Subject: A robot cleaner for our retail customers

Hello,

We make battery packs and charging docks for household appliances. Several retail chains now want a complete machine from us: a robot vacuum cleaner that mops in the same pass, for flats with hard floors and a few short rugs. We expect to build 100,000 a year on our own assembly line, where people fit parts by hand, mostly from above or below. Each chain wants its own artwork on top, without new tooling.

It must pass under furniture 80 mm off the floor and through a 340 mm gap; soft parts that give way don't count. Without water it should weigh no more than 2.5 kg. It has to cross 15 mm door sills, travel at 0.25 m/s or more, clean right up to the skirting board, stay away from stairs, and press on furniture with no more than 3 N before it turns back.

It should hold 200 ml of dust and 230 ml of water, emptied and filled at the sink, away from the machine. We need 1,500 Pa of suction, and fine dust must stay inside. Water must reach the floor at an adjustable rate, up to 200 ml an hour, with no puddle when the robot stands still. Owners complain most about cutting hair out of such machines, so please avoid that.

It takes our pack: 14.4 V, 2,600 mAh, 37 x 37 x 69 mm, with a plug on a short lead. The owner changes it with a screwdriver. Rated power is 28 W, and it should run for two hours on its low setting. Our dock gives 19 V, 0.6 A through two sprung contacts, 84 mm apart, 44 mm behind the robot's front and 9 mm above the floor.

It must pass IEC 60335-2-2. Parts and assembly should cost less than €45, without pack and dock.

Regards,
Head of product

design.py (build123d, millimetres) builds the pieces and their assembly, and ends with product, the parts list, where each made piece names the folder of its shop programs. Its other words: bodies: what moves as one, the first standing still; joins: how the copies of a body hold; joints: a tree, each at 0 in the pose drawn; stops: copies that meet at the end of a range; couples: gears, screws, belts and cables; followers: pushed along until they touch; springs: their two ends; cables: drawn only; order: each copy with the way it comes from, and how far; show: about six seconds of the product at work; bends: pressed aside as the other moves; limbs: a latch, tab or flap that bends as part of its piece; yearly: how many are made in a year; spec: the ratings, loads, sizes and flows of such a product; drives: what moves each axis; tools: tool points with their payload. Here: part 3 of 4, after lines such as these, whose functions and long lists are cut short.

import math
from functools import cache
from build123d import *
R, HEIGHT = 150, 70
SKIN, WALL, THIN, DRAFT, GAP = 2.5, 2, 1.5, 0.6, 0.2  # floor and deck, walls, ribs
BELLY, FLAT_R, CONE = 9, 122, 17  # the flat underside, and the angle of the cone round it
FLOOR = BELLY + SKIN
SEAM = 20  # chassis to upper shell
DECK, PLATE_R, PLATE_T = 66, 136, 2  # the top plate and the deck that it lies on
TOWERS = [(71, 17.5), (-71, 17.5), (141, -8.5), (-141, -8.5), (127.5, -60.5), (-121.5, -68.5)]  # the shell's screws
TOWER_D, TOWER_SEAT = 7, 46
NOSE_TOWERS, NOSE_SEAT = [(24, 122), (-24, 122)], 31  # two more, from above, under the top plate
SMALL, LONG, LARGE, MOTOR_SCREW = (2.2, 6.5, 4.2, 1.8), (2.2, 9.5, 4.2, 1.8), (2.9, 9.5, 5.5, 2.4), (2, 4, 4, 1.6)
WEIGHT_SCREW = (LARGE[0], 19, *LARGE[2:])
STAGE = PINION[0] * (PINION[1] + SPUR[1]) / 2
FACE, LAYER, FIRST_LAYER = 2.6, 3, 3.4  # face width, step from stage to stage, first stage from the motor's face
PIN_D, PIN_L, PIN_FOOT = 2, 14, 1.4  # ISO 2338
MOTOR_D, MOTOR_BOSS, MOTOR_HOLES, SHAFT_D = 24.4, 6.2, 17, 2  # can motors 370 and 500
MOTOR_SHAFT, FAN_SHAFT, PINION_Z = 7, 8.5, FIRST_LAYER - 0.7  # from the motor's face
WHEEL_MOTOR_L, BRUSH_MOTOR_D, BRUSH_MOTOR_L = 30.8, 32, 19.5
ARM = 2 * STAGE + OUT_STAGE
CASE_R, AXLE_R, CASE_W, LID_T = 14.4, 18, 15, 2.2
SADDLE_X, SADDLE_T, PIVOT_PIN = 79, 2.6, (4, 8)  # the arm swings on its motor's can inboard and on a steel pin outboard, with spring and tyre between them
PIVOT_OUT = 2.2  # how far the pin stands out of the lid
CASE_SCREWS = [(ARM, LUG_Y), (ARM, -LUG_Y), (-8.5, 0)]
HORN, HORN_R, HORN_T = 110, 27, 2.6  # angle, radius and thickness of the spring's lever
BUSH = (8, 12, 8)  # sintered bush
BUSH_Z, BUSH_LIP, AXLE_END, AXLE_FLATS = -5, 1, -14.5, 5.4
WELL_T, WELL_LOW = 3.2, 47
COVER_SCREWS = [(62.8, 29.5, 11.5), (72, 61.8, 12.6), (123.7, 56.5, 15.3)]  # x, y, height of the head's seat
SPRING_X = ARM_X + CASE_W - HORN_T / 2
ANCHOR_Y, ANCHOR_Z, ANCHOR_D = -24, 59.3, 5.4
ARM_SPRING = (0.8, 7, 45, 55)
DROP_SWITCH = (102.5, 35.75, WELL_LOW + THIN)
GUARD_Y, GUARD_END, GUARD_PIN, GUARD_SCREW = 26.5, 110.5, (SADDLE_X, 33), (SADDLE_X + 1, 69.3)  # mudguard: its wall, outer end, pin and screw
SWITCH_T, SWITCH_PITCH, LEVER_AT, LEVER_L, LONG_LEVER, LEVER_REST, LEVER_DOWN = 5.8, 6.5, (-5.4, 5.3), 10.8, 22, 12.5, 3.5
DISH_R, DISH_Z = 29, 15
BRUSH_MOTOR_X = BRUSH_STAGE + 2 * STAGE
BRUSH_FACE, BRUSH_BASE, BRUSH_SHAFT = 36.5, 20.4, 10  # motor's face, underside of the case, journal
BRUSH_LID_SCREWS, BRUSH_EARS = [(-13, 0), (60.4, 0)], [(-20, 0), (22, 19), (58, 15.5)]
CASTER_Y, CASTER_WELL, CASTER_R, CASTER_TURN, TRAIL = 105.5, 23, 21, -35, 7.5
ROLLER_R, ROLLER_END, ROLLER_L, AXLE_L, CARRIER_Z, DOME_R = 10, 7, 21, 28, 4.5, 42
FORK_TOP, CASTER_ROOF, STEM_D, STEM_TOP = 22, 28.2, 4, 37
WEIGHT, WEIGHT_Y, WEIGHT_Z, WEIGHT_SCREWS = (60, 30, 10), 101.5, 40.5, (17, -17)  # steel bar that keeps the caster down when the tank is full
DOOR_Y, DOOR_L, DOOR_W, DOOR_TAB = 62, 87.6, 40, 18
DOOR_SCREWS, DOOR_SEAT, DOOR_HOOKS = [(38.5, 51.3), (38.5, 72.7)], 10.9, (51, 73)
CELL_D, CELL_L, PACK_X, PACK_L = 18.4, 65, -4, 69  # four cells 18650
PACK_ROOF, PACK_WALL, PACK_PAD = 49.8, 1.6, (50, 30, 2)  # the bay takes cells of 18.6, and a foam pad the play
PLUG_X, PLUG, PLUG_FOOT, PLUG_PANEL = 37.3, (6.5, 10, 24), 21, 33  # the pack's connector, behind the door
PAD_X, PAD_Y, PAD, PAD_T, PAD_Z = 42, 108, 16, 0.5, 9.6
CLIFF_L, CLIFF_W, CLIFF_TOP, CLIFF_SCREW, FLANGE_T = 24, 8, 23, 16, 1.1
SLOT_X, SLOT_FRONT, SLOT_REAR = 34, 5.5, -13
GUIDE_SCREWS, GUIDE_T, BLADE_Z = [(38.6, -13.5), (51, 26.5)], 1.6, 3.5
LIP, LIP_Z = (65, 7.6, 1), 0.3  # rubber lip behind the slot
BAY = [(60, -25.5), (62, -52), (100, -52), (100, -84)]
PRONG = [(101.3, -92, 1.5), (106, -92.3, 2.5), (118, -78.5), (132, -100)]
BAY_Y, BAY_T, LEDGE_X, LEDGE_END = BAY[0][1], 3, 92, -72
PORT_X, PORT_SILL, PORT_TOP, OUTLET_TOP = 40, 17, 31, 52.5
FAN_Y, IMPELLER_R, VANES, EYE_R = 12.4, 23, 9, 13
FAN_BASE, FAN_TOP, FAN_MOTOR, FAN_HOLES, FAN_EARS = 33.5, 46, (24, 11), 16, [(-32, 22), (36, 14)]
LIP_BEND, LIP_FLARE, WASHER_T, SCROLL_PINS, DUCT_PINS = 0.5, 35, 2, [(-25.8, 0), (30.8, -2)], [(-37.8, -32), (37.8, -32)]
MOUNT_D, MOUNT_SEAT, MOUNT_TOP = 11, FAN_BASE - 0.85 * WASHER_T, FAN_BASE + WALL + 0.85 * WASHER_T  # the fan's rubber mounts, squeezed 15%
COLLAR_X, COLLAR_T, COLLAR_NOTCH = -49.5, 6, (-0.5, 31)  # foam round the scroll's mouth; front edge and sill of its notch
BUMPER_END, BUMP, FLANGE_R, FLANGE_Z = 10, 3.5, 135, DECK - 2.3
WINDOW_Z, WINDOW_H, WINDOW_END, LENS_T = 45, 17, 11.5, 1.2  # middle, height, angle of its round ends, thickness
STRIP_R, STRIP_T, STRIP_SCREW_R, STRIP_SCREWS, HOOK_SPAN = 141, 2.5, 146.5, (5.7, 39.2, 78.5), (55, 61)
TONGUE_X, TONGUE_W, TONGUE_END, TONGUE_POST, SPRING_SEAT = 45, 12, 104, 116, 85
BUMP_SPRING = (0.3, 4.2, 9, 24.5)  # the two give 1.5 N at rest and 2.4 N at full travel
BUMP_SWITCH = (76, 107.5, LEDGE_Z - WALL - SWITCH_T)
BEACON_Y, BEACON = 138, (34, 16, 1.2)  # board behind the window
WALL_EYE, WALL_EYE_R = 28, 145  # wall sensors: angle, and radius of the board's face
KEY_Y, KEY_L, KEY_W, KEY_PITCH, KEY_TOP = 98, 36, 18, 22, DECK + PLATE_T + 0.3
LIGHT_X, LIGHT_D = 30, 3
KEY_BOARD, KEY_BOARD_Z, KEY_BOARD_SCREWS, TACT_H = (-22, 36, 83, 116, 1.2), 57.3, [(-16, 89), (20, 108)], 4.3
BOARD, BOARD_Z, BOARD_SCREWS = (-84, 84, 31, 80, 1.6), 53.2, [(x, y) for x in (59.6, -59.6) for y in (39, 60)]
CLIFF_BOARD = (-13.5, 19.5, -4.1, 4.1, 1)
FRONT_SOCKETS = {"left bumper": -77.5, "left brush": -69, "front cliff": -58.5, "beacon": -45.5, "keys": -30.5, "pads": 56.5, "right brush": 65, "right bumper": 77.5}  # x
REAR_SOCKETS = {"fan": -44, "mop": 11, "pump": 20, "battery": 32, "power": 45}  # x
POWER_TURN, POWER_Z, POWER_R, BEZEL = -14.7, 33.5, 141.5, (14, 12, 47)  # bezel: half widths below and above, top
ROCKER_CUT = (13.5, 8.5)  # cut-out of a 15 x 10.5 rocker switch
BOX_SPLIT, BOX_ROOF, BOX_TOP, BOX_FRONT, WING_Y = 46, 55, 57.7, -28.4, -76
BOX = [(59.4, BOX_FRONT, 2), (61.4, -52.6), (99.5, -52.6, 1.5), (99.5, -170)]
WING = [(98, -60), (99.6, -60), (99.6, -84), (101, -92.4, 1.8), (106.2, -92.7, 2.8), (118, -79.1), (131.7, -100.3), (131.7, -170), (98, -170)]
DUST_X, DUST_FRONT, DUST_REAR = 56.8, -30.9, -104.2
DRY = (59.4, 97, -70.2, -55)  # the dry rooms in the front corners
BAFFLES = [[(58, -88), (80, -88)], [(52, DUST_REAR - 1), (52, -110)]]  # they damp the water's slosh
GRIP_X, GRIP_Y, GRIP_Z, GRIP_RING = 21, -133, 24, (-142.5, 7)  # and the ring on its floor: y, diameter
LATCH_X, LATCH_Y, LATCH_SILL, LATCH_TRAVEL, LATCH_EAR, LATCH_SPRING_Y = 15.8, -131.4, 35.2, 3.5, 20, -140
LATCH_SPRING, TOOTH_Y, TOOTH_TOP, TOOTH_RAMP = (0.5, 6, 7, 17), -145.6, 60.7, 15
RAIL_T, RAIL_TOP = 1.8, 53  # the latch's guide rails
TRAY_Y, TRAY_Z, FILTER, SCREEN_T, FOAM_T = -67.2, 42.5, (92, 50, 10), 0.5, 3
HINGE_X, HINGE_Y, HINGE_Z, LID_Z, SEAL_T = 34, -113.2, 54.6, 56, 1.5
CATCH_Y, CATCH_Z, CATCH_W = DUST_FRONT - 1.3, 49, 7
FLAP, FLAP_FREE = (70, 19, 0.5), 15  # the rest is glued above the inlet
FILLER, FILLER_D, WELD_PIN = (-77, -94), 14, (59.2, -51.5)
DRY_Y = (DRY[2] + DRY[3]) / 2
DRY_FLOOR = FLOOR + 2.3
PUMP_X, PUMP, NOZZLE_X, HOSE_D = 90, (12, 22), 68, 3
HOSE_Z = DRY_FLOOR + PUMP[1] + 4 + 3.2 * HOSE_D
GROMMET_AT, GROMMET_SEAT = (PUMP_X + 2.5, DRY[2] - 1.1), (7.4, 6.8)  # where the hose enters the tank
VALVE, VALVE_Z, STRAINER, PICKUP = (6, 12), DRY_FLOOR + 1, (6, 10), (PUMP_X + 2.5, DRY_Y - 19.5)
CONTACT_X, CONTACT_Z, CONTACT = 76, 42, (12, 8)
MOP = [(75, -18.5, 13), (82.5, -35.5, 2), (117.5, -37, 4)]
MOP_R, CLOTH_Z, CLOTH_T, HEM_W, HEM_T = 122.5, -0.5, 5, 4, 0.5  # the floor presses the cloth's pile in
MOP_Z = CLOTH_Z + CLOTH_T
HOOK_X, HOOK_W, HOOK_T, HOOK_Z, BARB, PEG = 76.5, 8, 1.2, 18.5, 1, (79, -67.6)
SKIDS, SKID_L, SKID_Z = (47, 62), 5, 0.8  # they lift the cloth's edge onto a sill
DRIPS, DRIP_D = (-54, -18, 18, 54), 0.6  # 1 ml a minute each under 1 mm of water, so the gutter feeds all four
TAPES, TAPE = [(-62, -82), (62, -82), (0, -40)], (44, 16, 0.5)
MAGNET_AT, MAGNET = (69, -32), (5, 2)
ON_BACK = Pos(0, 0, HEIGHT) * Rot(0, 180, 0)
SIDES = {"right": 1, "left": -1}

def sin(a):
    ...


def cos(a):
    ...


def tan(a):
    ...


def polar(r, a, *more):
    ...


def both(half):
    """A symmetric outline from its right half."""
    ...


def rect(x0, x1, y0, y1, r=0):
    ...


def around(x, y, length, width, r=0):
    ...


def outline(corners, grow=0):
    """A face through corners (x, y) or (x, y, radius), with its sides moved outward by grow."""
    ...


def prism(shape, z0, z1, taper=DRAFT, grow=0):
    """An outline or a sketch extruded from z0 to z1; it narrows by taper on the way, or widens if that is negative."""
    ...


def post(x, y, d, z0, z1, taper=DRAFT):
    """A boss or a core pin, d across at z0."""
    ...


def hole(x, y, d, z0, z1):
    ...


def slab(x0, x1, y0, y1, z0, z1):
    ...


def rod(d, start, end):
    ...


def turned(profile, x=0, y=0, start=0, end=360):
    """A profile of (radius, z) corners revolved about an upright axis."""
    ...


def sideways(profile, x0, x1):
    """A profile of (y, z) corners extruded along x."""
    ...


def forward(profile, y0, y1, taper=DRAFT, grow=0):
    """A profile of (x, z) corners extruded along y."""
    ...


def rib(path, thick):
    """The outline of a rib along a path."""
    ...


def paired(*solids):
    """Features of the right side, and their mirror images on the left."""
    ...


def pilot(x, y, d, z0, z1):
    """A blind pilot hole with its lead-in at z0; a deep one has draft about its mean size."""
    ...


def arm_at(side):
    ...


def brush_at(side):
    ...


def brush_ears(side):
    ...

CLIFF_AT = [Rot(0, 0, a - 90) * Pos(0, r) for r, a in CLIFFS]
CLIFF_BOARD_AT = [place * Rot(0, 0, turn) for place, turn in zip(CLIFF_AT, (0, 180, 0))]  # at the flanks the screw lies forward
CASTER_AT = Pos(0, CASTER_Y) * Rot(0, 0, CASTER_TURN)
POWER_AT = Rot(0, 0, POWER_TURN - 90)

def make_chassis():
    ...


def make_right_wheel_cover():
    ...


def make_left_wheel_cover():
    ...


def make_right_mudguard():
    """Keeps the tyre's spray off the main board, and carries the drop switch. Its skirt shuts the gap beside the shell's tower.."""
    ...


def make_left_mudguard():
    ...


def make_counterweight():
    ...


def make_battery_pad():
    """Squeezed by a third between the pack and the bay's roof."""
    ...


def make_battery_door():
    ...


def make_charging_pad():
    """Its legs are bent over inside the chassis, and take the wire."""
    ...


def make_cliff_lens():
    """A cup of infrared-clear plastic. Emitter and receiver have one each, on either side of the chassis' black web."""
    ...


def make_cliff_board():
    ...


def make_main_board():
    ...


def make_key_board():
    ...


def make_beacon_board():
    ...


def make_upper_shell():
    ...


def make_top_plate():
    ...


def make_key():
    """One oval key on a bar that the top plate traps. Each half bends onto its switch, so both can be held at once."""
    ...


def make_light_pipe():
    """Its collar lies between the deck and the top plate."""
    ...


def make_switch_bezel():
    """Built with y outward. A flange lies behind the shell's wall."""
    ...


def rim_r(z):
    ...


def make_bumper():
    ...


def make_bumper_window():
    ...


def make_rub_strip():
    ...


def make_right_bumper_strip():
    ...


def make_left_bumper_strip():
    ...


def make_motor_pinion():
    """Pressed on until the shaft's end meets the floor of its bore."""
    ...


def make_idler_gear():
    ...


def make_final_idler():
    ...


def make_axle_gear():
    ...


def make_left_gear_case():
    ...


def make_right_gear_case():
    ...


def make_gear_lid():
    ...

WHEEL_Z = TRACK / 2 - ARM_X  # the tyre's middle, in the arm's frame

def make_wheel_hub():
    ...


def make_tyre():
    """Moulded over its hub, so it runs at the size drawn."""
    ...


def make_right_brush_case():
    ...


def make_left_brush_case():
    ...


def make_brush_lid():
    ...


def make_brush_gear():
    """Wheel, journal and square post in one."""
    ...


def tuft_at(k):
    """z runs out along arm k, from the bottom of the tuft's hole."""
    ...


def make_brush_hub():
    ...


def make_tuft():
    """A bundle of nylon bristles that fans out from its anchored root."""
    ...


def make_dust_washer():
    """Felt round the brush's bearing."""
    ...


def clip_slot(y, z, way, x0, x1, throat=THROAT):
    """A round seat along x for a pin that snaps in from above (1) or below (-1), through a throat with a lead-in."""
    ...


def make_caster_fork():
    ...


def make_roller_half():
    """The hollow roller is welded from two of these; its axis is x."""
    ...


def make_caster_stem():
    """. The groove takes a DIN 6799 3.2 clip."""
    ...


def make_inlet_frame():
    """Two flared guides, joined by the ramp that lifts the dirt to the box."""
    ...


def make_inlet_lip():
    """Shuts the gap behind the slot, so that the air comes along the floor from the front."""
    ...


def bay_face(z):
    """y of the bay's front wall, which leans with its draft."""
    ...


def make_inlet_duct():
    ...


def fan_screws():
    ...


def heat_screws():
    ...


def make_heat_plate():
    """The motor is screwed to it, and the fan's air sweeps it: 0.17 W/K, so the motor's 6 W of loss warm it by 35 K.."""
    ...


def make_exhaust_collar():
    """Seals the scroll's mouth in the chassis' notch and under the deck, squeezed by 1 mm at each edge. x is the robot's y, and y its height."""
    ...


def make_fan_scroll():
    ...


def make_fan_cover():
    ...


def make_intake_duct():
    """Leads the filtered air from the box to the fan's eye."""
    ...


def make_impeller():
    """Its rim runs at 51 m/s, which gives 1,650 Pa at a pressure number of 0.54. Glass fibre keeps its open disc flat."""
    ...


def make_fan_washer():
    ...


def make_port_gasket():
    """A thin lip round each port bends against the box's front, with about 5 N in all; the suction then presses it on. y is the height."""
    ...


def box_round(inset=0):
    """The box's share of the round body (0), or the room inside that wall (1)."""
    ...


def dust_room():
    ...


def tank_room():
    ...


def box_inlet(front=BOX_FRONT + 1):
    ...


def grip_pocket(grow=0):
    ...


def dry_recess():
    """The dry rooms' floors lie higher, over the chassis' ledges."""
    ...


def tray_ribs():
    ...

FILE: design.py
@cache
def make_box():
    slot = DRY_Y - HOOK_T / 2 - 0.1
    with BuildPart() as box:
        add([prism(both(BOX), SEAM, BOX_SPLIT, 0.5), prism(both(BOX), SEAM, BELLY - 1, 0.5)])
        add(box_round(), mode=Mode.INTERSECT)
        add(paired((prism(WING, BELLY - 1, BOX_SPLIT, 0.5) & box_round()) - [box_round(1), slab(0, R, WING_Y, 0, 0, HEIGHT)]))
        # Dust chamber, tank, dry rooms and the latch's room
        add([prism(dust_room(), FLOOR, BOX_SPLIT + 1, -0.5), prism(tank_room(), FLOOR - 1, BOX_SPLIT + 1, -0.5) & box_round(1),
             *paired(prism(rect(*DRY, 2), DRY_FLOOR, BOX_SPLIT + 1, -0.5)),
             prism(rect(-LATCH_EAR - 0.3, LATCH_EAR + 0.3, -R, LATCH_Y + 0.3, 1), GRIP_Z + WALL, BOX_SPLIT + 1, -0.5) & box_round(1)], mode=Mode.SUBTRACT)
        bevel = sideways([(BOX[2][1] - 4.5, FLOOR - 1), (BOX[2][1] + 1.5, FLOOR + 3), (BOX[2][1] + 1.5, FLOOR - 1)], LEDGE_X - 1, BOX[2][0] + 1)  # rides up the ledge
        add([*paired(bevel), Pos(0, GRIP_RING[0], GRIP_Z - 1) * tube(GRIP_RING[1] - 1.6, GRIP_RING[1], 1.3)], mode=Mode.SUBTRACT)
        add([grip_pocket(), *paired(dry_recess()), box_inlet(), prism(rect(-LATCH_X - 0.3, LATCH_X + 0.3, -R - 2, -R + 6), LATCH_SILL, BOX_SPLIT + 1, -0.5),
             prism(around(CONTACT_X, BOX[2][1] - 1, CONTACT[0], 6), CONTACT_Z - CONTACT[1] / 2, BOX_SPLIT + 1, -0.5)], mode=Mode.SUBTRACT)
        add([*paired(*[prism(shape, FLOOR - 1, TRAY_Z) for shape in tray_ribs()], *[prism(rib(path, 1.9), FLOOR - 1, BOX_SPLIT - 4) for path in BAFFLES]), post(0, LATCH_SPRING_Y, 4.4, GRIP_Z + 1, GRIP_Z + 9),
             *paired(prism(rect(HOOK_X - HOOK_W / 2, HOOK_X + HOOK_W / 2, slot - THIN, slot), DRY_FLOOR - 0.5, HOOK_Z, 0.5),  # the mop's hooks catch on these
                     *[prism(rect(LATCH_X + 0.6, LATCH_EAR + 1, y, y + 1.8), GRIP_Z + 1, BOX_SPLIT, 0.5) for y in (TOOTH_Y - 1.8, TOOTH_Y + RAIL_T)]),  # grooves for the latch's rails
             post(*PICKUP, STRAINER[0] + 3.6, FLOOR - 1, FLOOR + 2.5, 0),
             post(NOZZLE_X, DRY_Y, 2.8, DRY_FLOOR - 1, DRY_FLOOR + 5), hole(NOZZLE_X, DRY_Y, 3.4, BELLY + GAP, DRY_FLOOR - 1),
             post(PUMP_X, DRY_Y, PUMP[0] + 4.4, DRY_FLOOR - 1, DRY_FLOOR + 3, 0)])
        add([hole(NOZZLE_X, DRY_Y, 1.2, 0, SEAM + 1), hole(PUMP_X, DRY_Y, PUMP[0] + 0.1, DRY_FLOOR, SEAM), pilot(*PICKUP, STRAINER[0] - 0.04, FLOOR + 2.5, FLOOR),
             *paired(prism(around(*PEG, 3.7, 3.1, 1.4), BELLY, DRY_FLOOR + 1, 0), prism(around(*PEG, 3.7, 3.1, 1.4), FLOOR - 0.1, FLOOR + 0.8, 45, 0.8), pilot(*WELD_PIN, 1.7, BOX_SPLIT, BOX_SPLIT - 3)),
             *paired(slab(HOOK_X - HOOK_W / 2 - 0.5, HOOK_X + HOOK_W / 2 + 0.5, slot, slot + HOOK_T + BARB + 0.5, BELLY, DRY_FLOOR + 1))], mode=Mode.SUBTRACT)
    return box.part


def hinge_clips():
    """Two split clips, either side of the lid's right knuckle."""
    floor = HINGE_Z - 3.4
    with BuildPart() as clips:
        add([prism(around(HINGE_X + s * 4.65, HINGE_Y, 2.7, 4.4), floor - 0.5, HINGE_Z + 2.2) for s in (1, -1)])
        add([*clip_slot(HINGE_Y, HINGE_Z, 1, 0, R), slab(0, R, HINGE_Y - 0.6, HINGE_Y + 0.6, floor, HINGE_Z)], mode=Mode.SUBTRACT)
    return clips.solids()


def latch_notch():
    return prism(rect(-LATCH_X - GAP, LATCH_X + GAP, -R - 2, LATCH_Y + GAP), BOX_SPLIT - 1, BOX_TOP + 1, -DRAFT)


def rail_channel():
    """Guides the latch's right rail up to just under the tooth."""
    return prism(rect(LATCH_X - 1, LATCH_EAR + 0.3, TOOTH_Y - GAP, TOOTH_Y + RAIL_T + GAP), BOX_SPLIT - 1, RAIL_TOP)


def box_outlet():
    """A tongue for the lid's catch hangs into it."""
    return prism(rect(-SLOT_X, SLOT_X, DUST_FRONT - 2, BOX_FRONT + 2), BOX_SPLIT - 1, OUTLET_TOP) - prism(around(0, BOX_FRONT, CATCH_W + 2, 20), CATCH_Z, BOX_TOP, -DRAFT)


@cache
def make_box_top():
    """Welded on the box; it closes the tank and frames the lid."""
    shrink = (BOX_SPLIT - SEAM) * tan(0.5)
    band = turned([(R - 2.4, BOX_SPLIT), (rim_r(BOX_SPLIT), BOX_SPLIT), (rim_r(BOX_TOP), BOX_TOP), (R - 2.25, BOX_TOP)], 0, 0, 200, 340)
    with BuildPart() as top:
        add(prism(both(BOX), BOX_SPLIT, BOX_ROOF, grow=-shrink) & post(0, 0, 2 * (R - 1.6), BOX_SPLIT - 1, BOX_TOP))
        add(band & prism(both([(100, -70), *PRONG[2:3], WING[6], (WING[6][0], -170)]), BOX_SPLIT - 1, BOX_TOP + 1, grow=-0.7))
        # Rooms under the roof
        add([prism(tank_room(), BOX_SPLIT - 1, BOX_ROOF - WALL, grow=0.3) & post(0, 0, 2 * (R - 2.6), BOX_SPLIT - 2, BOX_TOP), prism(dust_room(), BOX_SPLIT - 1, BOX_TOP + 1, -0.5, 0.36),
             *paired(prism(rect(*DRY, 2), BOX_SPLIT - 1, BOX_ROOF - THIN, grow=0.3)), box_outlet(),
             prism(around(*GROMMET_AT, GROMMET_SEAT[0], 6), BOX_SPLIT - 1, BOX_SPLIT + GROMMET_SEAT[1])], mode=Mode.SUBTRACT)
        add([*paired(prism(around(HINGE_X, HINGE_Y, 17.4, 11.6, 1), BOX_ROOF - 1, HINGE_Z - 4.8), prism(rect(DRY[0] - 0.6, 79, DRY[2] - 0.6, DRY[3] + 0.6), BOX_ROOF - 1, BOX_ROOF - 3, 0)), post(*FILLER, FILLER_D + 3.4, BOX_ROOF - 1, BOX_ROOF - 5),
             *paired(post(*WELD_PIN, 1.6, BOX_SPLIT + 0.5, BOX_SPLIT - 2.5, 2))])
        add([latch_notch(), *paired(prism(around(HINGE_X, HINGE_Y, 14.2, 9), HINGE_Z - 3.4, BOX_TOP + 1, -DRAFT),
                                    prism(around(69.5, DRY_Y, 16, 13, 3), BOX_ROOF - THIN, BOX_TOP, -DRAFT),  # room for a fingertip at the lid's ear
                                    prism(rect(LATCH_X + 1.9, 21.3, TOOTH_Y + RAIL_T + WALL, LATCH_Y), BOX_SPLIT + THIN, BOX_TOP, -DRAFT), rail_channel()),
             hole(*FILLER, FILLER_D, BOX_SPLIT, BOX_TOP)], mode=Mode.SUBTRACT)
        add(sideways([(DUST_FRONT, BOX_ROOF - 1.3), (DUST_FRONT + 1.1, BOX_ROOF + 0.3), (DUST_FRONT, BOX_ROOF + 0.3)], -CATCH_W / 2 - 1, CATCH_W / 2 + 1), mode=Mode.SUBTRACT)  # lead-in for the catch
        add(paired(*hinge_clips()))
    return top.part


def lid_outline():
    return rect(-DUST_X - 2.4, DUST_X + 2.4, DUST_REAR - 3.5, BOX_FRONT - 0.5, 3)


def make_box_lid():
    with BuildPart() as lid:
        add([prism(lid_outline(), LID_Z, BOX_TOP, 0), prism(around(0, DRY_Y, 2 * DUST_X + 20, 11, 3), LID_Z, BOX_TOP, 0)])  # with two ears to lift it by
        add(paired(sideways([(DUST_REAR - 2, LID_Z), (HINGE_Y + 2.4, LID_Z), (HINGE_Y + 2.4, HINGE_Z - 2.4, 2.3), (HINGE_Y - 2.4, HINGE_Z - 2.4, 2.3), (HINGE_Y - 2.4, BOX_TOP, 2.8), (DUST_REAR - 2, BOX_TOP)], HINGE_X - 3, HINGE_X + 3)))  # knuckles
        add(paired(*[prism(around(FILTER[0] / 2 - GAP, TRAY_Y + s * 18, 1.6, 10), LID_Z + 1, TRAY_TOP) for s in (1, -1)],  # hold the filter's frame and the tray down against the suction
                   prism(around(20, DUST_FRONT - 5.5, 1.3, 6), LID_Z + 1, TRAY_Z + THIN)))
        catch = [(0, LID_Z + 1 - CATCH_Z), (0, 0), (1.65, 0), (2.3, -0.65), (2.3, -0.85), (0.9, -3), (0.2, -3), (-1, -0.6), (-1.1, LID_Z + 1 - CATCH_Z)]  # shuts at 8 N, lets go at 10 N
        add(sideways([(CATCH_Y + y, CATCH_Z + z) for y, z in catch], -CATCH_W / 2, CATCH_W / 2))
        add(rod(PIN_D + 0.15, (-R, HINGE_Y, HINGE_Z), (R, HINGE_Y, HINGE_Z)), mode=Mode.SUBTRACT)
    return lid.part


def make_lid_seal():
    with BuildPart() as seal:
        add(prism(lid_outline(), 0, SEAL_T, 0))
        add(prism(lid_outline(), -1, 2, 0, -3.2), mode=Mode.SUBTRACT)
    return seal.part


def basket():
    return around(0, TRAY_Y, FILTER[0] - 0.4, FILTER[1] - 0.4, 1)


TRAY_TOP = TRAY_Z + 4
FILTER_Z = TRAY_TOP - FILTER[2]
TRAY_FLOOR = FILTER_Z - FOAM_T - SCREEN_T  # the air rises through screen, foam and HEPA filter


def tray_lip(inset=0):
    return prism(dust_room(), TRAY_Z + 1, TRAY_Z + 3, -20, -0.15 - inset)


def make_filter_tray():
    """A soft frame that grips the filter."""
    floor, top = TRAY_FLOOR, TRAY_TOP
    with BuildPart() as tray:
        add([prism(dust_room(), TRAY_Z, TRAY_Z + THIN, 0, -0.1), tray_lip() - tray_lip(0.8), prism(basket(), TRAY_Z, floor - THIN, grow=THIN), prism(basket(), TRAY_Z + THIN, top, 0, THIN)])
        add(prism(basket(), floor, top + 1, -DRAFT), mode=Mode.SUBTRACT)
        tab = both([(9, top - 1), (8.5, LID_Z - 0.5, 5)])
        add(paired(sideways([(TRAY_Y + y, *z) for y, *z in tab], FILTER[0] / 2, FILTER[0] / 2 + 1.3)))  # tabs to lift it by
        with BuildSketch(Plane.XY.offset(floor + 1)):
            with Locations((0, TRAY_Y)):
                with GridLocations(22, 23.5, 4, 2):
                    RectangleRounded(19.5, 21, 2)
        extrude(amount=-4, mode=Mode.SUBTRACT)
    return tray.part


def pad(length, width, thick, r=1):
    with BuildPart() as sheet:
        with BuildSketch():
            RectangleRounded(length, width, r)
        extrude(amount=thick)
    return sheet.part


def make_screen():
    return pad(FILTER[0] - 0.8, FILTER[1] - 0.8, SCREEN_T)


def make_foam_pad():
    return pad(FILTER[0] + 0.6, FILTER[1] + 0.6, FOAM_T)


def make_hepa_filter():
    length, width, high = FILTER
    folds = [(1.4 - length / 2 + k * (length - 2.8) / 56, 0.6 if k % 2 else high - 2) for k in range(57)]
    with BuildPart() as hepa:
        add(prism(around(0, 0, length, width, 1), 0, high, 0))
        add(prism(around(0, 0, length - 3.2, width - 3.2), -1, high + 1, 0), mode=Mode.SUBTRACT)
        add(forward([*folds, *[(x, z + 1.4) for x, z in folds[::-1]]], 1 - width / 2, width / 2 - 1, 0))
    return hepa.part


def make_dust_flap():
    """Hangs behind the box's inlet."""
    return pad(*FLAP)


def make_hose_grommet():
    """Seals the hose where it enters the tank, squeezed by the box's top."""
    wide, high = [side / 2 + 0.35 for side in GROMMET_SEAT]
    with BuildPart() as grommet:
        add(sideways(both([(high + 0.6, -1.7), (high + 0.6, -1), (high, -0.95), (high, 0.95), (high + 0.6, 1), (high + 0.6, 1.7)]), -wide, wide))  # its flanges straddle the wall
        Hole(HOSE_D / 2 - 0.05, HOSE_D)
    return grommet.part


def make_filler_cap():
    r = FILLER_D / 2
    with BuildPart() as cap:
        add(turned([(r - 0.6, -4.5), (r + 0.35, -3.3), (r + 0.35, 0), (r + 3, 0), (r + 3, THIN, 0.5), (0, THIN), (0, 0), (r - 2, 0), (r - 2, -4.5)]))
        add(prism(rect(0, r + 9, -4, 4, 3), 0.3, THIN, 0))  # tab to pull it by
        Hole(0.5, 2 * THIN)  # lets air in as the pump draws
    return cap.part


LATCH_FOOT, LATCH_PART = LATCH_SILL + LATCH_TRAVEL, TOOTH_Y + 1.6


def make_box_latch():
    top = BOX_TOP - GAP
    face, ramp_end = rect(-LATCH_X, LATCH_X, LATCH_FOOT, top, 0.8), TOOTH_Y + 1 + (TOOTH_TOP - top + 0.3) / tan(TOOTH_RAMP)
    with BuildPart() as latch:
        add([forward(face, LATCH_PART, LATCH_Y + 0.1), forward(face, LATCH_PART, -R - 1) & post(0, 0, 2 * R - 1, LATCH_SILL, HEIGHT)])
        add([forward(rect(-LATCH_EAR, LATCH_EAR, LATCH_FOOT - 7.5, RAIL_TOP), TOOTH_Y, TOOTH_Y + RAIL_T, 0),  # apron behind the sill, and the two rails
             sideways([(TOOTH_Y, top - 1), (TOOTH_Y, TOOTH_TOP), (TOOTH_Y + 1, TOOTH_TOP), (ramp_end, top - 0.3), (ramp_end, top - 1)], -8, 8)])  # tooth
        add(forward(face, -R - 1, LATCH_Y - 1.9, grow=-1.7), mode=Mode.SUBTRACT)
    return latch.part


# ---- Mop
def mop_sketch(grow=0):
    with BuildSketch() as shape:
        add(outline(both([*MOP[:2], (140, MOP[2][1] - 1), (140, -140)]), grow))
        Circle(MOP_R + grow, mode=Mode.INTERSECT)
        fillet(shape.vertices().filter_by(lambda v: abs(v.X) > 105), MOP[2][2] + grow)
    return shape.sketch


def make_mop_cloth():
    with BuildPart() as cloth:
        extrude(mop_sketch(), CLOTH_T, dir=(0, 0, 1))
    return cloth.part


def make_mop_binding():
    with BuildPart() as hem:
        extrude(mop_sketch() - mop_sketch(0.5 - HEM_W), HEM_T, dir=(0, 0, 1))
    return hem.part


def hook_window(side):
    return slab(side * HOOK_X - HOOK_W / 2 - 0.5, side * HOOK_X + HOOK_W / 2 + 0.5, DRY_Y - HOOK_T / 2 - 2, DRY_Y - HOOK_T / 2, MOP_Z - 1, MOP_Z + WALL + 0.5)


def mop_plate_blank():
    top, back = MOP_Z + WALL, DRY_Y - HOOK_T / 2
    with BuildPart() as plate:
        add(prism(mop_sketch(0.6), MOP_Z, BELLY - 0.3))
        add(prism(mop_sketch(-1), top, BELLY, 0), mode=Mode.SUBTRACT)
        # Gutter that spreads the water, ribs, hooks and the magnet's seat
        add([prism(rect(-59, NOZZLE_X + 3.6, DRY_Y - 3.6, DRY_Y + 3.6, 3.5), top - 1, BELLY, 0), hole(*MAGNET_AT, MAGNET[0] + 2.4, top - 1, BELLY - 0.3),
             *paired(prism(around(14, -93, 1.2, 48), top - 1, BELLY, 0), prism(around(38, -90, 1.2, 42), top - 1, BELLY, 0), prism(around(38, -44, 1.2, 26), top - 1, BELLY, 0))])
        add(paired(turned([(0, top - 1), (1.55, top - 1), (1.48, DRY_FLOOR - 0.6), (0.5, DRY_FLOOR + 2), (0, DRY_FLOOR + 2)], *PEG)))  # pointed pegs find their slots and take the drag
        edge = MOP[0][1] + 0.3
        add(paired(*[sideways([(edge, SKID_Z), (edge + SKID_L, MOP_Z), (edge + SKID_L, top), (edge, BELLY - 0.5)], x - 0.8, x + 0.8) for x in SKIDS]))
        hook = [(0, top - 1 - HOOK_Z), (HOOK_T + 0.1, top - 1 - HOOK_Z), (HOOK_T - 0.3, 3), (0.3, 3), (-BARB - 0.1, 1.05), (-BARB - 0.1, 0.85), (0, -0.05)]  # its ramp lets go at 8 N
        add(paired(sideways([(back + y, HOOK_Z + z) for y, z in hook], HOOK_X - HOOK_W / 2, HOOK_X + HOOK_W / 2)))
        add([prism(rect(-57.8, NOZZLE_X + 2.4, DRY_Y - 2.4, DRY_Y + 2.4, 2.3), top, BELLY + 1, 0), hook_window(1), hook_window(-1),
             hole(*MAGNET_AT, MAGNET[0] + 0.1, BELLY - 0.3 - MAGNET[1], BELLY),
             *[prism(around(x, y, TAPE[0] + 1, TAPE[1] + 1, 2), MOP_Z - 1, MOP_Z + 2 * TAPE[2], 0) for x, y in TAPES]], mode=Mode.SUBTRACT)
    return plate.part


def make_mop_plate():
    with BuildPart() as plate:
        add(mop_plate_blank())
        add([hole(x, DRY_Y, DRIP_D, 0, BELLY) for x in DRIPS], mode=Mode.SUBTRACT)
    return plate.part


# ---- Bought parts, to their sizes
def screw(size, pointed=True):
    d, length, head, high = size
    tip = [(0, -length), (0.1 * d, -length), (d / 2, 0.8 * d - length)] if pointed else [(0, -length), (0.38 * d, -length), (d / 2, 0.12 * d - length)]
    with BuildPart() as part:
        add(turned([*tip, (d / 2, 0), (head / 2, 0), (head / 2, high, 0.55 * high), (0, high)]))
        with Locations((0, 0, high)):
            with PolarLocations(0, 2, angular_range=180):
                Box(0.55 * head, 0.13 * head, 1.2 * high, mode=Mode.SUBTRACT)  # cross recess
    return part.part


def make_small_screw():
    return screw(SMALL)


def make_long_screw():
    return screw(LONG)


def make_large_screw():
    return screw(LARGE)


def make_weight_screw():
    return screw(WEIGHT_SCREW)


def make_fan_screw():
    with BuildPart() as part:
        add([Pos(0, 0, 0.7) * screw((SMALL[0], SMALL[1] + 0.7, *SMALL[2:])), hole(0, 0, 8, 0, 0.7)])
    return part.part


def make_motor_screw():
    return screw(MOTOR_SCREW, False)


def dowel(length, d=PIN_D):
    with BuildPart() as pin:
        Cylinder(d / 2, length, align=(Align.CENTER, Align.CENTER, Align.MIN))
        chamfer(pin.edges().filter_by(GeomType.CIRCLE), 0.2)
    return pin.part


def make_gear_pin():
    return dowel(PIN_L)


def make_roller_axle():
    return dowel(AXLE_L)


def make_pivot_pin():
    return dowel(PIVOT_PIN[1], PIVOT_PIN[0])


def make_hinge_pin():
    return dowel(12)


def tube(bore, outer, length):
    with BuildPart() as part:
        with BuildSketch():
            Circle(outer / 2)
            Circle(bore / 2, mode=Mode.SUBTRACT)
        extrude(amount=length)
    return part.part


def make_axle_bush():
    return tube(*BUSH)


def make_stem_clip():
    with BuildPart() as clip:
        add(tube(3.2, 7, 0.6))
        add(prism([(0, 1.3), (0, -1.3), (4, -1.7), (4, 1.7)], -1, 1, 0), mode=Mode.SUBTRACT)
    return clip.part


def make_magnet():
    with BuildPart() as magnet:
        Cylinder(MAGNET[0] / 2, MAGNET[1], align=(Align.CENTER, Align.CENTER, Align.MIN))
    return magnet.part


def coil(spring, length):
    return tube(spring[1] - 2 * spring[0], spring[1], length)


def horn_eye(side):
    return (arm_at(side) * Pos(HORN_R * cos(HORN), -side * HORN_R * sin(HORN), CASE_W - HORN_T / 2)).position


def arm_spring_ends(side):
    """The crowns of its hooks: behind the chassis' post, and in the lever's eye."""
    anchor = Vector(side * SPRING_X, ANCHOR_Y - 3.4, ANCHOR_Z)
    return anchor, horn_eye(side) + (anchor - horn_eye(side)).normalized() * 0.55


def make_arm_spring():
    start, end = arm_spring_ends(1)
    length = (end - start).length
    with BuildPart() as spring:
        add(coil(ARM_SPRING, length))
        add([slab(-2.5, 2.5, -4, 4, z - 5.4, z + 5.4) for z in (0, length)], mode=Mode.SUBTRACT)  # the hooks' openings
    return spring.part


def make_bumper_spring():
    return coil(BUMP_SPRING, TONGUE_END - SPRING_SEAT)


def make_latch_spring():
    return coil(LATCH_SPRING, LATCH_FOOT - GRIP_Z - WALL)


def can(d, length, holes):
    """A motor's can: its face on z = 0, the tapped holes along y."""
    with BuildPart() as motor:
        add(turned([(0, -length), (d / 2, -length, 0.5), (d / 2, 0, 0.8), (MOTOR_BOSS / 2, 0), (MOTOR_BOSS / 2, 1.2), (0, 1.2)]))
        add([hole(0, 0, SHAFT_D + 0.06, -length - 1, 2), *[hole(0, s * holes / 2, MOTOR_SCREW[0], -3, 1) for s in (1, -1)]], mode=Mode.SUBTRACT)
    return motor.part

def make_wheel_motor():
    end = -WHEEL_MOTOR_L
    with BuildPart() as motor:
        add(can(MOTOR_D, WHEEL_MOTOR_L, MOTOR_HOLES))
        add([*[slab(s * 9 - 0.3, s * 9 + 0.3, -1, 1, end - 3.5, end + 1) for s in (1, -1)], Pos(0, 0, end - 2.2) * tube(4, MOTOR_D - 1, 1.2),  # terminals, and the Hall board on them
             *[slab(-2, 2, s * 7.8 - 0.8, s * 7.8 + 0.8, end - 6, end - 2) for s in (1, -1)]])
    return motor.part


def make_wheel_rotor():
    end = -WHEEL_MOTOR_L
    with BuildPart() as rotor:
        add([hole(0, 0, SHAFT_D, end - 6, MOTOR_SHAFT), hole(0, 0, 12, end - 6, end - 3)])  # shaft and magnet disc
    return rotor.part


def make_brush_motor():
    with BuildPart() as motor:
        add(can(BRUSH_MOTOR_D, BRUSH_MOTOR_L, MOTOR_HOLES))
        add([slab(s * 8 - 0.2, s * 8 + 0.2, -0.9, 0.9, -BRUSH_MOTOR_L - 1, 1 - BRUSH_MOTOR_L) for s in (1, -1)])
    return motor.part


def make_brush_rotor():
    with BuildPart() as rotor:
        add(hole(0, 0, SHAFT_D, 0.5 - BRUSH_MOTOR_L, MOTOR_SHAFT))
    return rotor.part


def make_fan_motor():
    return can(*FAN_MOTOR, FAN_HOLES)


def make_fan_rotor():
    with BuildPart() as rotor:
        add(hole(0, 0, SHAFT_D, 0.5 - FAN_MOTOR[1], FAN_SHAFT))
    return rotor.part


def make_battery():
    with BuildPart() as pack:
        with BuildSketch(Plane.YZ.offset(-PACK_L / 2)):
            with GridLocations(CELL_D, CELL_D, 2, 2):
                Circle(CELL_D / 2 + 0.1)
            Rectangle(2 * CELL_D - 5, 2 * CELL_D - 5)
        extrude(amount=CELL_L)
        with BuildSketch(Plane.YZ.offset(CELL_L - PACK_L / 2)):
            RectangleRounded(2 * CELL_D + 0.2, 2 * CELL_D + 0.2, 6)  # protection board under the sleeve
        extrude(amount=PACK_L - CELL_L)
    return pack.part


def make_battery_connector():
    width, length, high = PLUG
    with BuildPart() as connector:
        add([prism(around(0, 0, width, length, 0.5), PLUG_FOOT, PLUG_FOOT + high, 0), prism(around(0, 0, width + 1.6, length - 2), PLUG_PANEL - 1, PLUG_PANEL, 0)])
        add(paired(forward([(width / 2, PLUG_PANEL + WALL + 0.05), (width / 2 + 0.6, PLUG_PANEL + WALL + 0.05), (width / 2, PLUG_PANEL + 6)], -2, 2, 0)))  # snap wedges
    return connector.part


def make_microswitch():
    with BuildPart() as case:
        add(slab(-6.4, 6.4, -1.5, 5, 0, SWITCH_T))
        chamfer(case.edges().filter_by(Axis.Z), 0.4)
        add([*[hole(s * SWITCH_PITCH / 2, 0, PIN_D, -1, SWITCH_T + 1) for s in (1, -1)], hole(*LEVER_AT, 1.3, 1.2, SWITCH_T - 1.2)], mode=Mode.SUBTRACT)
        add([slab(x - 0.25, x + 0.25, -5, -1, SWITCH_T / 2 - 0.6, SWITCH_T / 2 + 0.6) for x in (-5.08, 0, 5.08)])
    return case.part


def make_bumper_switch():
    return make_microswitch()


def switch_lever(length):
    """About its hinge."""
    with BuildPart() as lever:
        add([hole(0, 0, 1.2, 1.3, SWITCH_T - 1.3), slab(0, length, -0.15, 0.15, 1.3, SWITCH_T - 1.3)])
    return lever.part


def make_switch_lever():
    return switch_lever(LEVER_L)


def make_long_lever():
    return switch_lever(LONG_LEVER)


def make_tact_switch():
    with BuildPart() as body:
        add([slab(-3, 3, -3, 3, 0, 3.5), *[slab(-4.5, 4.5, y - 0.35, y + 0.35, 0, 0.3) for y in (-2.25, 2.25)]])
        add(hole(0, 0, 3.6, 1.7, 4), mode=Mode.SUBTRACT)
    return body.part


def make_tact_button():
    with BuildPart() as button:
        add(hole(0, 0, 3.5, 2, TACT_H))
    return button.part


def make_rocker_housing():
    length, width = ROCKER_CUT
    with BuildPart() as housing:
        add([prism(around(0, 0, 15, 10.5, 1), 0, 1.5, 0), prism(around(0, 0, length - 0.3, width - 0.3), -10.5, 0, 0), *[slab(x - 0.4, x + 0.4, -1.4, 1.4, -16.5, -10) for x in (0, 5)]])
        add(paired(forward([(length / 2 - 0.2, -1.5), (length / 2 + 0.5, -2), (length / 2 - 0.2, -6.8)], -1.9, 1.9, 0)))  # snap wedges
        add([slab(-5.6, 5.6, -3.4, 3.4, -4, 2), rod(1.3, (0, -3.85, 0.75), (0, 3.85, 0.75))], mode=Mode.SUBTRACT)
    return housing.part


def make_rocker():
    """About its pivot."""
    with BuildPart() as rocker:
        add(forward([(0, 1.1), (5.4, 2.2), (5.4, -2), (-5.4, -2), (-5.4, 2.2)], -3.25, 3.25, 0) & rod(10.9, (0, -4, 0), (0, 4, 0)))
        add(rod(1.2, (0, -3.8, 0), (0, 3.8, 0)))
    return rocker.part


def make_pump():
    d, length = PUMP
    with BuildPart() as pump:
        add([hole(0, 0, d, 0, length - 8), prism(around(0, 0, d + 1, d + 1, 3), length - 8, length, 0), *[hole(s * 2.5, 0, 2.4, length, length + 4) for s in (1, -1)]])
        add([hole(s * 2.5, 0, 1.2, length - 2, length + 5) for s in (1, -1)], mode=Mode.SUBTRACT)
    return pump.part


def make_check_valve():
    """Its socket sits on the box's nozzle. It opens at 5 kPa, ten times the tank's head, so nothing siphons out."""
    d, length = VALVE
    with BuildPart() as valve:
        add([hole(0, 0, d, 0, length), hole(0, 0, 2.4, length, length + 4)])
        add([post(0, 0, 2.72, 0, DRY_FLOOR + 5 - VALVE_Z), hole(0, 0, 1.2, 0, length + 4)], mode=Mode.SUBTRACT)
    return valve.part


def make_strainer():
    d, length = STRAINER
    with BuildPart() as strainer:
        add([hole(0, 0, d, 0, length), hole(0, 0, 2.4, length, length + 4)])
        add(hole(0, 0, 1.2, 2, length + 4), mode=Mode.SUBTRACT)
    return strainer.part


def contact_block(depth, pins):
    """Two contacts facing +y in a block with a flange behind the wall."""
    width, high = CONTACT
    with BuildPart() as block:
        add([prism(rect(0.05 - width / 2, width / 2 - 0.05, -depth, 0), -high / 2, high / 2, -0.5), slab(-width / 2 - 1, width / 2 + 1, -depth - 1.2, -depth, -high / 2, high / 2),
             *[rod(2, (s * 2.5, -depth - 3, 0), (s * 2.5, pins, 0)) for s in (1, -1)]])
    return block.part


def make_box_contacts():
    return contact_block(2.5, 0.1)


def make_spring_contacts():
    return contact_block(2.8, 1)


def make_hall_switch():
    with BuildPart() as sensor:
        add([slab(-4, 4, -3, 3, 0, 1), slab(-1.5, 1.5, -2, 0, 1, 2), slab(-3, 3, 0.8, 3, 1, 3.5)])
    return sensor.part


def make_tape():
    return pad(*TAPE, 2)


# ---- Places of the copies
OVER = Rot(180, 0, 0)
ARMS, BRUSHES = [arm_at(s) for s in SIDES.values()], [brush_at(s) for s in SIDES.values()]
BRUSH_MOTORS = [place * Pos(BRUSH_MOTOR_X, 0, BRUSH_FACE) * Rot(0, 180, 0) for place in BRUSHES]
TRAINS = ARMS + BRUSH_MOTORS  # each gear train, from its motor's face
FAN_AT, FAN_MOTOR_AT = Pos(0, FAN_Y), Pos(0, FAN_Y, FAN_BASE) * Rot(0, 0, 90)
ROLLER_AT = CASTER_AT * Pos(0, TRAIL, ROLLER_R)
ROCKER_AT = POWER_AT * Plane((0, POWER_R, POWER_Z), x_dir=(0, 0, 1), z_dir=(0, 1, 0)).location
ROCKER_PIVOT, ROCKER_TILT = ROCKER_AT * Pos(0, 0, 0.75), 11
TACTS = [Pos(0, KEY_Y + s * KEY_PITCH / 2, KEY_BOARD_Z + KEY_BOARD[4]) for s in (1, -1)]
FLIPPED = Pos(0, 0, SWITCH_T) * Rot(0, 180, 0)
SWITCHES = [Pos(*DROP_SWITCH), Pos(-DROP_SWITCH[0], *DROP_SWITCH[1:]) * FLIPPED, Pos(*BUMP_SWITCH) * FLIPPED, Pos(-BUMP_SWITCH[0], *BUMP_SWITCH[1:])]
LEVER_ANGLES = [LEVER_DOWN, LEVER_DOWN, LEVER_REST, LEVER_REST]
LEVERS = [place * Pos(*LEVER_AT) * Rot(0, 0, a) for place, a in zip(SWITCHES, LEVER_ANGLES)]
FLAP_AT = Pos(0, DUST_FRONT, FLOOR) * Rot(89.5, 0, 0) * Pos(0, PORT_SILL - 1 - FLOOR + FLAP[1] / 2)
CLIFF_BOARDS = [place * Pos(0, 0, CLIFF_TOP + FLANGE_T) for place in CLIFF_BOARD_AT]
WALL_BOARDS = [Rot(0, 0, s * (WALL_EYE - 90)) * Pos(0, WALL_EYE_R, WINDOW_Z) * Rot(90, 0, 90 - 90 * s) for s in SIDES.values()]  # the cliff sensors' board, looking outward
BEACON_AT = Pos(0, BEACON_Y, WINDOW_Z) * Rot(-90, 0, 0)
SMALL_SCREWS = {
    **{f"{side} hub": [arm_at(s) * Pos(ARM, 0, AXLE_END - THIN) * OVER] for side, s in SIDES.items()},
    **{f"{side} brush lid": [brush_at(s) * Pos(x, y, BRUSH_FACE) for x, y in BRUSH_LID_SCREWS] for side, s in SIDES.items()},
    "brush drives": [Pos(x, y, BRUSH_BASE + WALL) for s in SIDES.values() for x, y in brush_ears(s)],
    "cliff sensors": [place * Pos(CLIFF_SCREW, 0, CLIFF_BOARD[4]) for place in CLIFF_BOARDS],
    "main board": [Pos(x, y, BOARD_Z + BOARD[4]) for x, y in BOARD_SCREWS],
    "key board": [Pos(x, y, KEY_BOARD_Z) * OVER for x, y in KEY_BOARD_SCREWS],
    "strips": [Pos(*polar(STRIP_SCREW_R, 90 + s * (a - 90)), SEAM - 1.2) * OVER for s in SIDES.values() for a in STRIP_SCREWS],
    "door": [Pos(x, y, DOOR_SEAT) * OVER for x, y in DOOR_SCREWS],
    "mudguards": [Pos(s * GUARD_SCREW[0], GUARD_SCREW[1], WELL_LOW + THIN) for s in SIDES.values()]}
LONG_SCREWS = {"inlet": [Pos(s * x, y, BELLY - GUIDE_T) * OVER for s in SIDES.values() for x, y in GUIDE_SCREWS],
               **{f"{side} gear lid": [arm_at(s) * Pos(x, y, CASE_W + LID_T * (x > 0)) for x, y in CASE_SCREWS] for side, s in SIDES.items()}}
LARGE_SCREWS = {"covers": [Pos(s * x, y, z) * OVER for s in SIDES.values() for x, y, z in COVER_SCREWS], "shell": [Pos(x, y, TOWER_SEAT) * OVER for x, y in TOWERS],
                "nose": [Pos(x, y, NOSE_SEAT + WALL) for x, y in NOSE_TOWERS]}
MOTOR_SCREWS = {**{k: [place * Pos(0, s * MOTOR_HOLES / 2, WALL) for s in (1, -1)] for k, place in enumerate(TRAINS)}, "fan": [FAN_AT * Pos(x, y, FAN_BASE + THIN) for x, y in fan_screws()],
                "heat plate": [FAN_AT * Pos(x, y, FAN_BASE - THIN) * OVER for x, y in heat_screws()]}


def placed(piece, places):
    return [ON_BACK * place * piece for place in (sum(places.values(), []) if isinstance(places, dict) else places)]


def along(start, end):
    return Plane(start, x_dir=(1, 0, 0), z_dir=Vector(end) - Vector(start)).location


def bumper_spring_ends(side):
    return [(side * TONGUE_X, y, FLANGE_Z - 0.2) for y in (SPRING_SEAT, TONGUE_END)]


if __name__ == "__main__":
    assembly = Compound(children=[
        ON_BACK * make_chassis(),  # Chassis-1
        ON_BACK * make_upper_shell(),  # Upper shell-1
        ON_BACK * Pos(0, 0, DECK) * make_top_plate(),  # Top plate-1
        ON_BACK * make_key(),  # Key-1
        ON_BACK * Pos(LIGHT_X, KEY_Y) * make_light_pipe(),  # Light pipe-1
        ON_BACK * POWER_AT * make_switch_bezel(),  # Switch bezel-1
        ON_BACK * ROCKER_AT * make_rocker_housing(),  # Power switch-1
        ON_BACK * ROCKER_PIVOT * Rot(0, -ROCKER_TILT, 0) * make_rocker(),  # Power rocker-1
        ON_BACK * make_bumper(),  # Bumper-1
        ON_BACK * make_bumper_window(),  # Bumper window-1
        ON_BACK * make_rub_strip(),  # Rub strip-1
        ON_BACK * make_right_bumper_strip(),  # Right bumper strip-1
        ON_BACK * make_left_bumper_strip(),  # Left bumper strip-1
        *placed(make_bumper_spring(), [along(*bumper_spring_ends(s)) for s in SIDES.values()]),  # Bumper spring
        *placed(make_microswitch(), SWITCHES[:2]),  # Microswitch
        *placed(make_switch_lever(), LEVERS[:2]),  # Switch lever
        *placed(make_bumper_switch(), SWITCHES[2:]),  # Bumper switch
        *placed(make_long_lever(), LEVERS[2:]),  # Bumper switch lever
        ON_BACK * make_battery_door(),  # Battery door-1
        ON_BACK * Pos(PACK_X, DOOR_Y, FLOOR + CELL_D + 0.1) * make_battery(),  # Battery pack-1
        ON_BACK * Pos(PACK_X, DOOR_Y, PACK_ROOF - PACK_PAD[2]) * make_battery_pad(),  # Battery pad-1
        ON_BACK * Pos(0, WEIGHT_Y, WEIGHT_Z) * make_counterweight(),  # Counterweight-1
        *placed(make_weight_screw(), [Pos(x, WEIGHT_Y, WEIGHT_Z + WEIGHT[2]) for x in WEIGHT_SCREWS]),  # Counterweight screw
        ON_BACK * Pos(PLUG_X, DOOR_Y) * make_battery_connector(),  # Battery connector-1
        *placed(make_charging_pad(), [Pos(s * PAD_X, PAD_Y, PAD_Z - PAD_T) for s in SIDES.values()]),  # Charging pad
        *placed(make_cliff_lens(), [place * Rot(0, 0, turn) for place in CLIFF_AT for turn in (0, 180)]),  # Cliff lens
        *placed(make_cliff_board(), CLIFF_BOARDS),  # Cliff board
        *placed(make_cliff_board(), WALL_BOARDS),  # Wall board
        ON_BACK * Pos(0, 0, BOARD_Z) * make_main_board(),  # Main board-1
        ON_BACK * Pos(0, 0, KEY_BOARD_Z) * make_key_board(),  # Key board-1
        ON_BACK * BEACON_AT * make_beacon_board(),  # Beacon board-1
        *placed(make_tact_switch(), TACTS),  # Key switch
        *placed(make_tact_button(), TACTS),  # Key switch button
        ON_BACK * Pos(*MAGNET_AT, FLOOR) * make_hall_switch(),  # Mop sensor-1
        ON_BACK * make_right_wheel_cover(),  # Right wheel cover-1
        ON_BACK * make_left_wheel_cover(),  # Left wheel cover-1
        ON_BACK * make_right_mudguard(),  # Right mudguard-1
        ON_BACK * make_left_mudguard(),  # Left mudguard-1
        ON_BACK * ARMS[0] * make_right_gear_case(),  # Right gear case-1
        ON_BACK * ARMS[1] * make_left_gear_case(),  # Left gear case-1
        *placed(make_gear_lid(), ARMS),  # Gear lid
        *placed(make_pivot_pin(), [place * Pos(0, 0, CASE_W + LID_T + PIVOT_OUT - PIVOT_PIN[1]) for place in ARMS]),  # Pivot pin
        *placed(make_wheel_motor(), ARMS),  # Wheel motor
        *placed(make_wheel_rotor(), ARMS),  # Wheel motor rotor
        *placed(make_motor_pinion(), [place * Pos(0, 0, PINION_Z) for place in TRAINS]),  # Motor pinion
        *placed(make_idler_gear(), [place * Pos(STAGE, 0, FIRST_LAYER) for place in TRAINS] + [place * Pos(2 * STAGE, 0, FIRST_LAYER + LAYER) for place in BRUSH_MOTORS]),  # Idler gear
        *placed(make_final_idler(), [place * Pos(2 * STAGE, 0, FIRST_LAYER + LAYER) for place in ARMS]),  # Final idler
        *placed(make_gear_pin(), [place * Pos(k * STAGE, 0, PIN_FOOT - 0.4 * (n > 1)) for n, place in enumerate(TRAINS) for k in (1, 2)]),  # Gear pin
        *placed(make_axle_gear(), [place * Pos(ARM, 0) for place in ARMS]),  # Axle gear
        *placed(make_axle_bush(), [place * Pos(ARM, 0, BUSH_Z) for place in ARMS]),  # Axle bush
        *placed(make_wheel_hub(), [place * Pos(ARM, 0) for place in ARMS]),  # Wheel hub
        *placed(make_tyre(), [place * Pos(ARM, 0, WHEEL_Z) for place in ARMS]),  # Tyre
        *placed(make_arm_spring(), [along(*arm_spring_ends(s)) for s in SIDES.values()]),  # Suspension spring
        ON_BACK * BRUSHES[0] * make_right_brush_case(),  # Right brush case-1
        ON_BACK * BRUSHES[1] * make_left_brush_case(),  # Left brush case-1
        *placed(make_brush_lid(), BRUSHES),  # Brush case lid
        *placed(make_brush_motor(), BRUSH_MOTORS),  # Brush motor
        *placed(make_brush_rotor(), BRUSH_MOTORS),  # Brush motor rotor
        *placed(make_brush_gear(), BRUSHES),  # Brush gear
        *placed(make_dust_washer(), [place * Pos(0, 0, DISH_Z - 1.5) for place in BRUSHES]),  # Felt washer
        *placed(make_brush_hub(), BRUSHES),  # Brush hub
        *placed(make_tuft(), [place * tuft_at(k) for place in BRUSHES for k in range(3)]),  # Bristle tuft
        ON_BACK * CASTER_AT * make_caster_fork(),  # Caster fork-1
        ON_BACK * CASTER_AT * make_caster_stem(),  # Caster stem-1
        ON_BACK * Pos(0, CASTER_Y, STEM_TOP + 0.17) * make_stem_clip(),  # Stem clip-1
        ON_BACK * ROLLER_AT * Pos(-AXLE_L / 2) * Rot(0, 90, 0) * make_roller_axle(),  # Roller axle-1
        ON_BACK * ROLLER_AT * Rot(75, 0, 0) * make_roller_half(),  # White roller half-1
        ON_BACK * ROLLER_AT * Rot(255, 0, 0) * make_roller_half(),  # Black roller half-1
        ON_BACK * make_inlet_frame(),  # Inlet frame-1
        ON_BACK * Pos(0, SLOT_REAR + LIP[2], LIP_Z + LIP[1] / 2) * Rot(90, 0, 0) * make_inlet_lip(),  # Inlet lip-1
        ON_BACK * make_inlet_duct(),  # Inlet duct-1
        ON_BACK * FAN_AT * make_fan_scroll(),  # Fan scroll-1
        ON_BACK * FAN_AT * make_fan_cover(),  # Fan cover-1
        ON_BACK * FAN_AT * Pos(0, 0, FAN_BASE) * make_heat_plate(),  # Heat plate-1
        ON_BACK * Plane.YZ.offset(COLLAR_X - COLLAR_T / 2).location * make_exhaust_collar(),  # Exhaust collar-1
        ON_BACK * FAN_AT * make_intake_duct(),  # Intake duct-1
        ON_BACK * FAN_AT * make_impeller(),  # Impeller-1
        ON_BACK * FAN_MOTOR_AT * make_fan_motor(),  # Fan motor-1
        ON_BACK * FAN_MOTOR_AT * make_fan_rotor(),  # Fan motor rotor-1
        *placed(make_fan_washer(), [FAN_AT * Pos(x, y, z) for z in (FAN_BASE - WASHER_T, FAN_BASE + WALL) for x, y in FAN_EARS]),  # Fan mount
        *placed(make_fan_screw(), [FAN_AT * Pos(x, y, MOUNT_TOP) for x, y in FAN_EARS]),  # Fan screw
        ON_BACK * Pos(0, bay_face(0)) * Rot(90 - DRAFT, 0, 0) * make_port_gasket(),  # Port gasket-1
        ON_BACK * Pos(CONTACT_X, BAY[1][1] + 0.3, CONTACT_Z) * Rot(0, 0, 180) * make_spring_contacts(),  # Spring contacts-1
        ON_BACK * make_box(),  # Box-1
        ON_BACK * make_box_top(),  # Box top-1
        ON_BACK * make_box_lid(),  # Box lid-1
        ON_BACK * Pos(0, 0, LID_Z - SEAL_T) * make_lid_seal(),  # Lid seal-1
        ON_BACK * FLAP_AT * make_dust_flap(),  # Dust flap-1
        ON_BACK * Pos(*GROMMET_AT, HOSE_Z) * Rot(90, 0, 0) * make_hose_grommet(),  # Hose grommet-1
        *placed(make_hinge_pin(), [Pos(s * HINGE_X - 6, HINGE_Y, HINGE_Z) * Rot(0, 90, 0) for s in SIDES.values()]),  # Hinge pin
        ON_BACK * make_box_latch(),  # Box latch-1
        ON_BACK * Pos(0, LATCH_SPRING_Y, GRIP_Z + WALL) * make_latch_spring(),  # Latch spring-1
        ON_BACK * Pos(*FILLER, BOX_ROOF) * Rot(0, 0, 90) * make_filler_cap(),  # Filler cap-1
        ON_BACK * make_filter_tray(),  # Filter tray-1
        ON_BACK * Pos(0, TRAY_Y, TRAY_FLOOR) * make_screen(),  # Coarse screen-1
        ON_BACK * Pos(0, TRAY_Y, FILTER_Z) * make_hepa_filter(),  # HEPA filter-1
        ON_BACK * Pos(0, TRAY_Y, FILTER_Z - FOAM_T) * make_foam_pad(),  # Foam filter-1
        ON_BACK * Pos(PUMP_X, DRY_Y, DRY_FLOOR) * make_pump(),  # Water pump-1
        ON_BACK * Pos(NOZZLE_X, DRY_Y, VALVE_Z) * make_check_valve(),  # Check valve-1
        ON_BACK * Pos(*PICKUP, FLOOR) * make_strainer(),  # Strainer-1
        ON_BACK * Pos(CONTACT_X, BOX[2][1] - 0.2, CONTACT_Z) * make_box_contacts(),  # Box contacts-1
        ON_BACK * make_mop_plate(),  # Mop plate-1
        ON_BACK * Pos(*MAGNET_AT, BELLY - 0.3 - MAGNET[1]) * make_magnet(),  # Mop magnet-1
        *placed(make_tape(), [Pos(x, y, MOP_Z + TAPE[2]) for x, y in TAPES]),  # Hook tape
        *placed(make_tape(), [Pos(x, y, MOP_Z) for x, y in TAPES]),  # Loop tape
        ON_BACK * Pos(0, 0, CLOTH_Z) * make_mop_cloth(),  # Mop cloth-1
        ON_BACK * Pos(0, 0, CLOTH_Z - HEM_T) * make_mop_binding(),  # Mop binding-1
        *placed(make_small_screw(), SMALL_SCREWS),  # Small screw
        *placed(make_long_screw(), LONG_SCREWS),  # Long screw
        *placed(make_large_screw(), LARGE_SCREWS),  # Large screw
        *placed(make_motor_screw(), MOTOR_SCREWS),  # Motor screw
    ])


def at(place):
    return [round(v, 3) for v in (ON_BACK * place).position]


def way(direction, place=Pos()):
    return [round(b - a, 5) for a, b in zip((ON_BACK * place).position, (ON_BACK * place * Pos(*direction)).position)]


def lead(d, colours, corners, body="frame", ends_on=None):
    """A wire or a bundle of wires that runs straight between its corners and rounds each at 3.2 diameters."""
    spots, count = [Vector(*corner) for corner in corners], len(colours)
    runs, ring = [(b - a).normalized() for a, b in zip(spots, spots[1:])], 0.51 * d / sin(180 / count) if count > 1 else 0
    stations = [Plane(spots[0], z_dir=runs[0])]
    for spot, come, go in zip(spots[1:], runs, runs[1:]):
        across, turn = stations[-1].x_dir, come.get_angle(go)
        reach = (3.2 * d + ring) * tan(turn / 2)
        stations += [Plane(spot - come * reach, across, come), Plane(spot + go * reach, across.rotate(Axis((0, 0, 0), come.cross(go)), turn), go)]
    stations.append(Plane(spots[-1], stations[-1].x_dir, runs[-1]))
    stations = [now for now, after in zip(stations, stations[1:]) if (after.origin - now.origin).length > 0.6] + stations[-1:]
    bodies = [body] * (len(stations) - 1) + [ends_on or body]
    return [{"d": d, "finish": f"{colour} plastic", "through": [[on, at(station.location * Pos(*polar(ring, 360 * k / count))), way(station.z_dir)] for on, station in zip(bodies, stations)]}
            for k, colour in enumerate(colours)]


# ---- Wiring
PLUG_Z, CORE, WIRE, POWER_WIRE = BOARD_Z + BOARD[4] + 2.5, 0.8, 1, 1.4
COLOURS, POLES = ("red", "black", "white", "yellow", "blue", "green"), ((["red"], 1), (["black"], -1))


def from_front(socket, pin=0, drop=None, z=PLUG_Z):
    """Out of a socket on the main board's front edge, and round that edge down to a height."""
    x, y = FRONT_SOCKETS[socket] + pin, BOARD[3]
    return [(x, y - 1, z), (x, y + 5.5, z), *([(x, y + 5.5, drop)] if drop else [])]


def from_rear(socket, pin=0, reach=6):
    return [(REAR_SOCKETS[socket] + pin, y, PLUG_Z) for y in (BOARD[2] + 1, BOARD[2] - reach)]
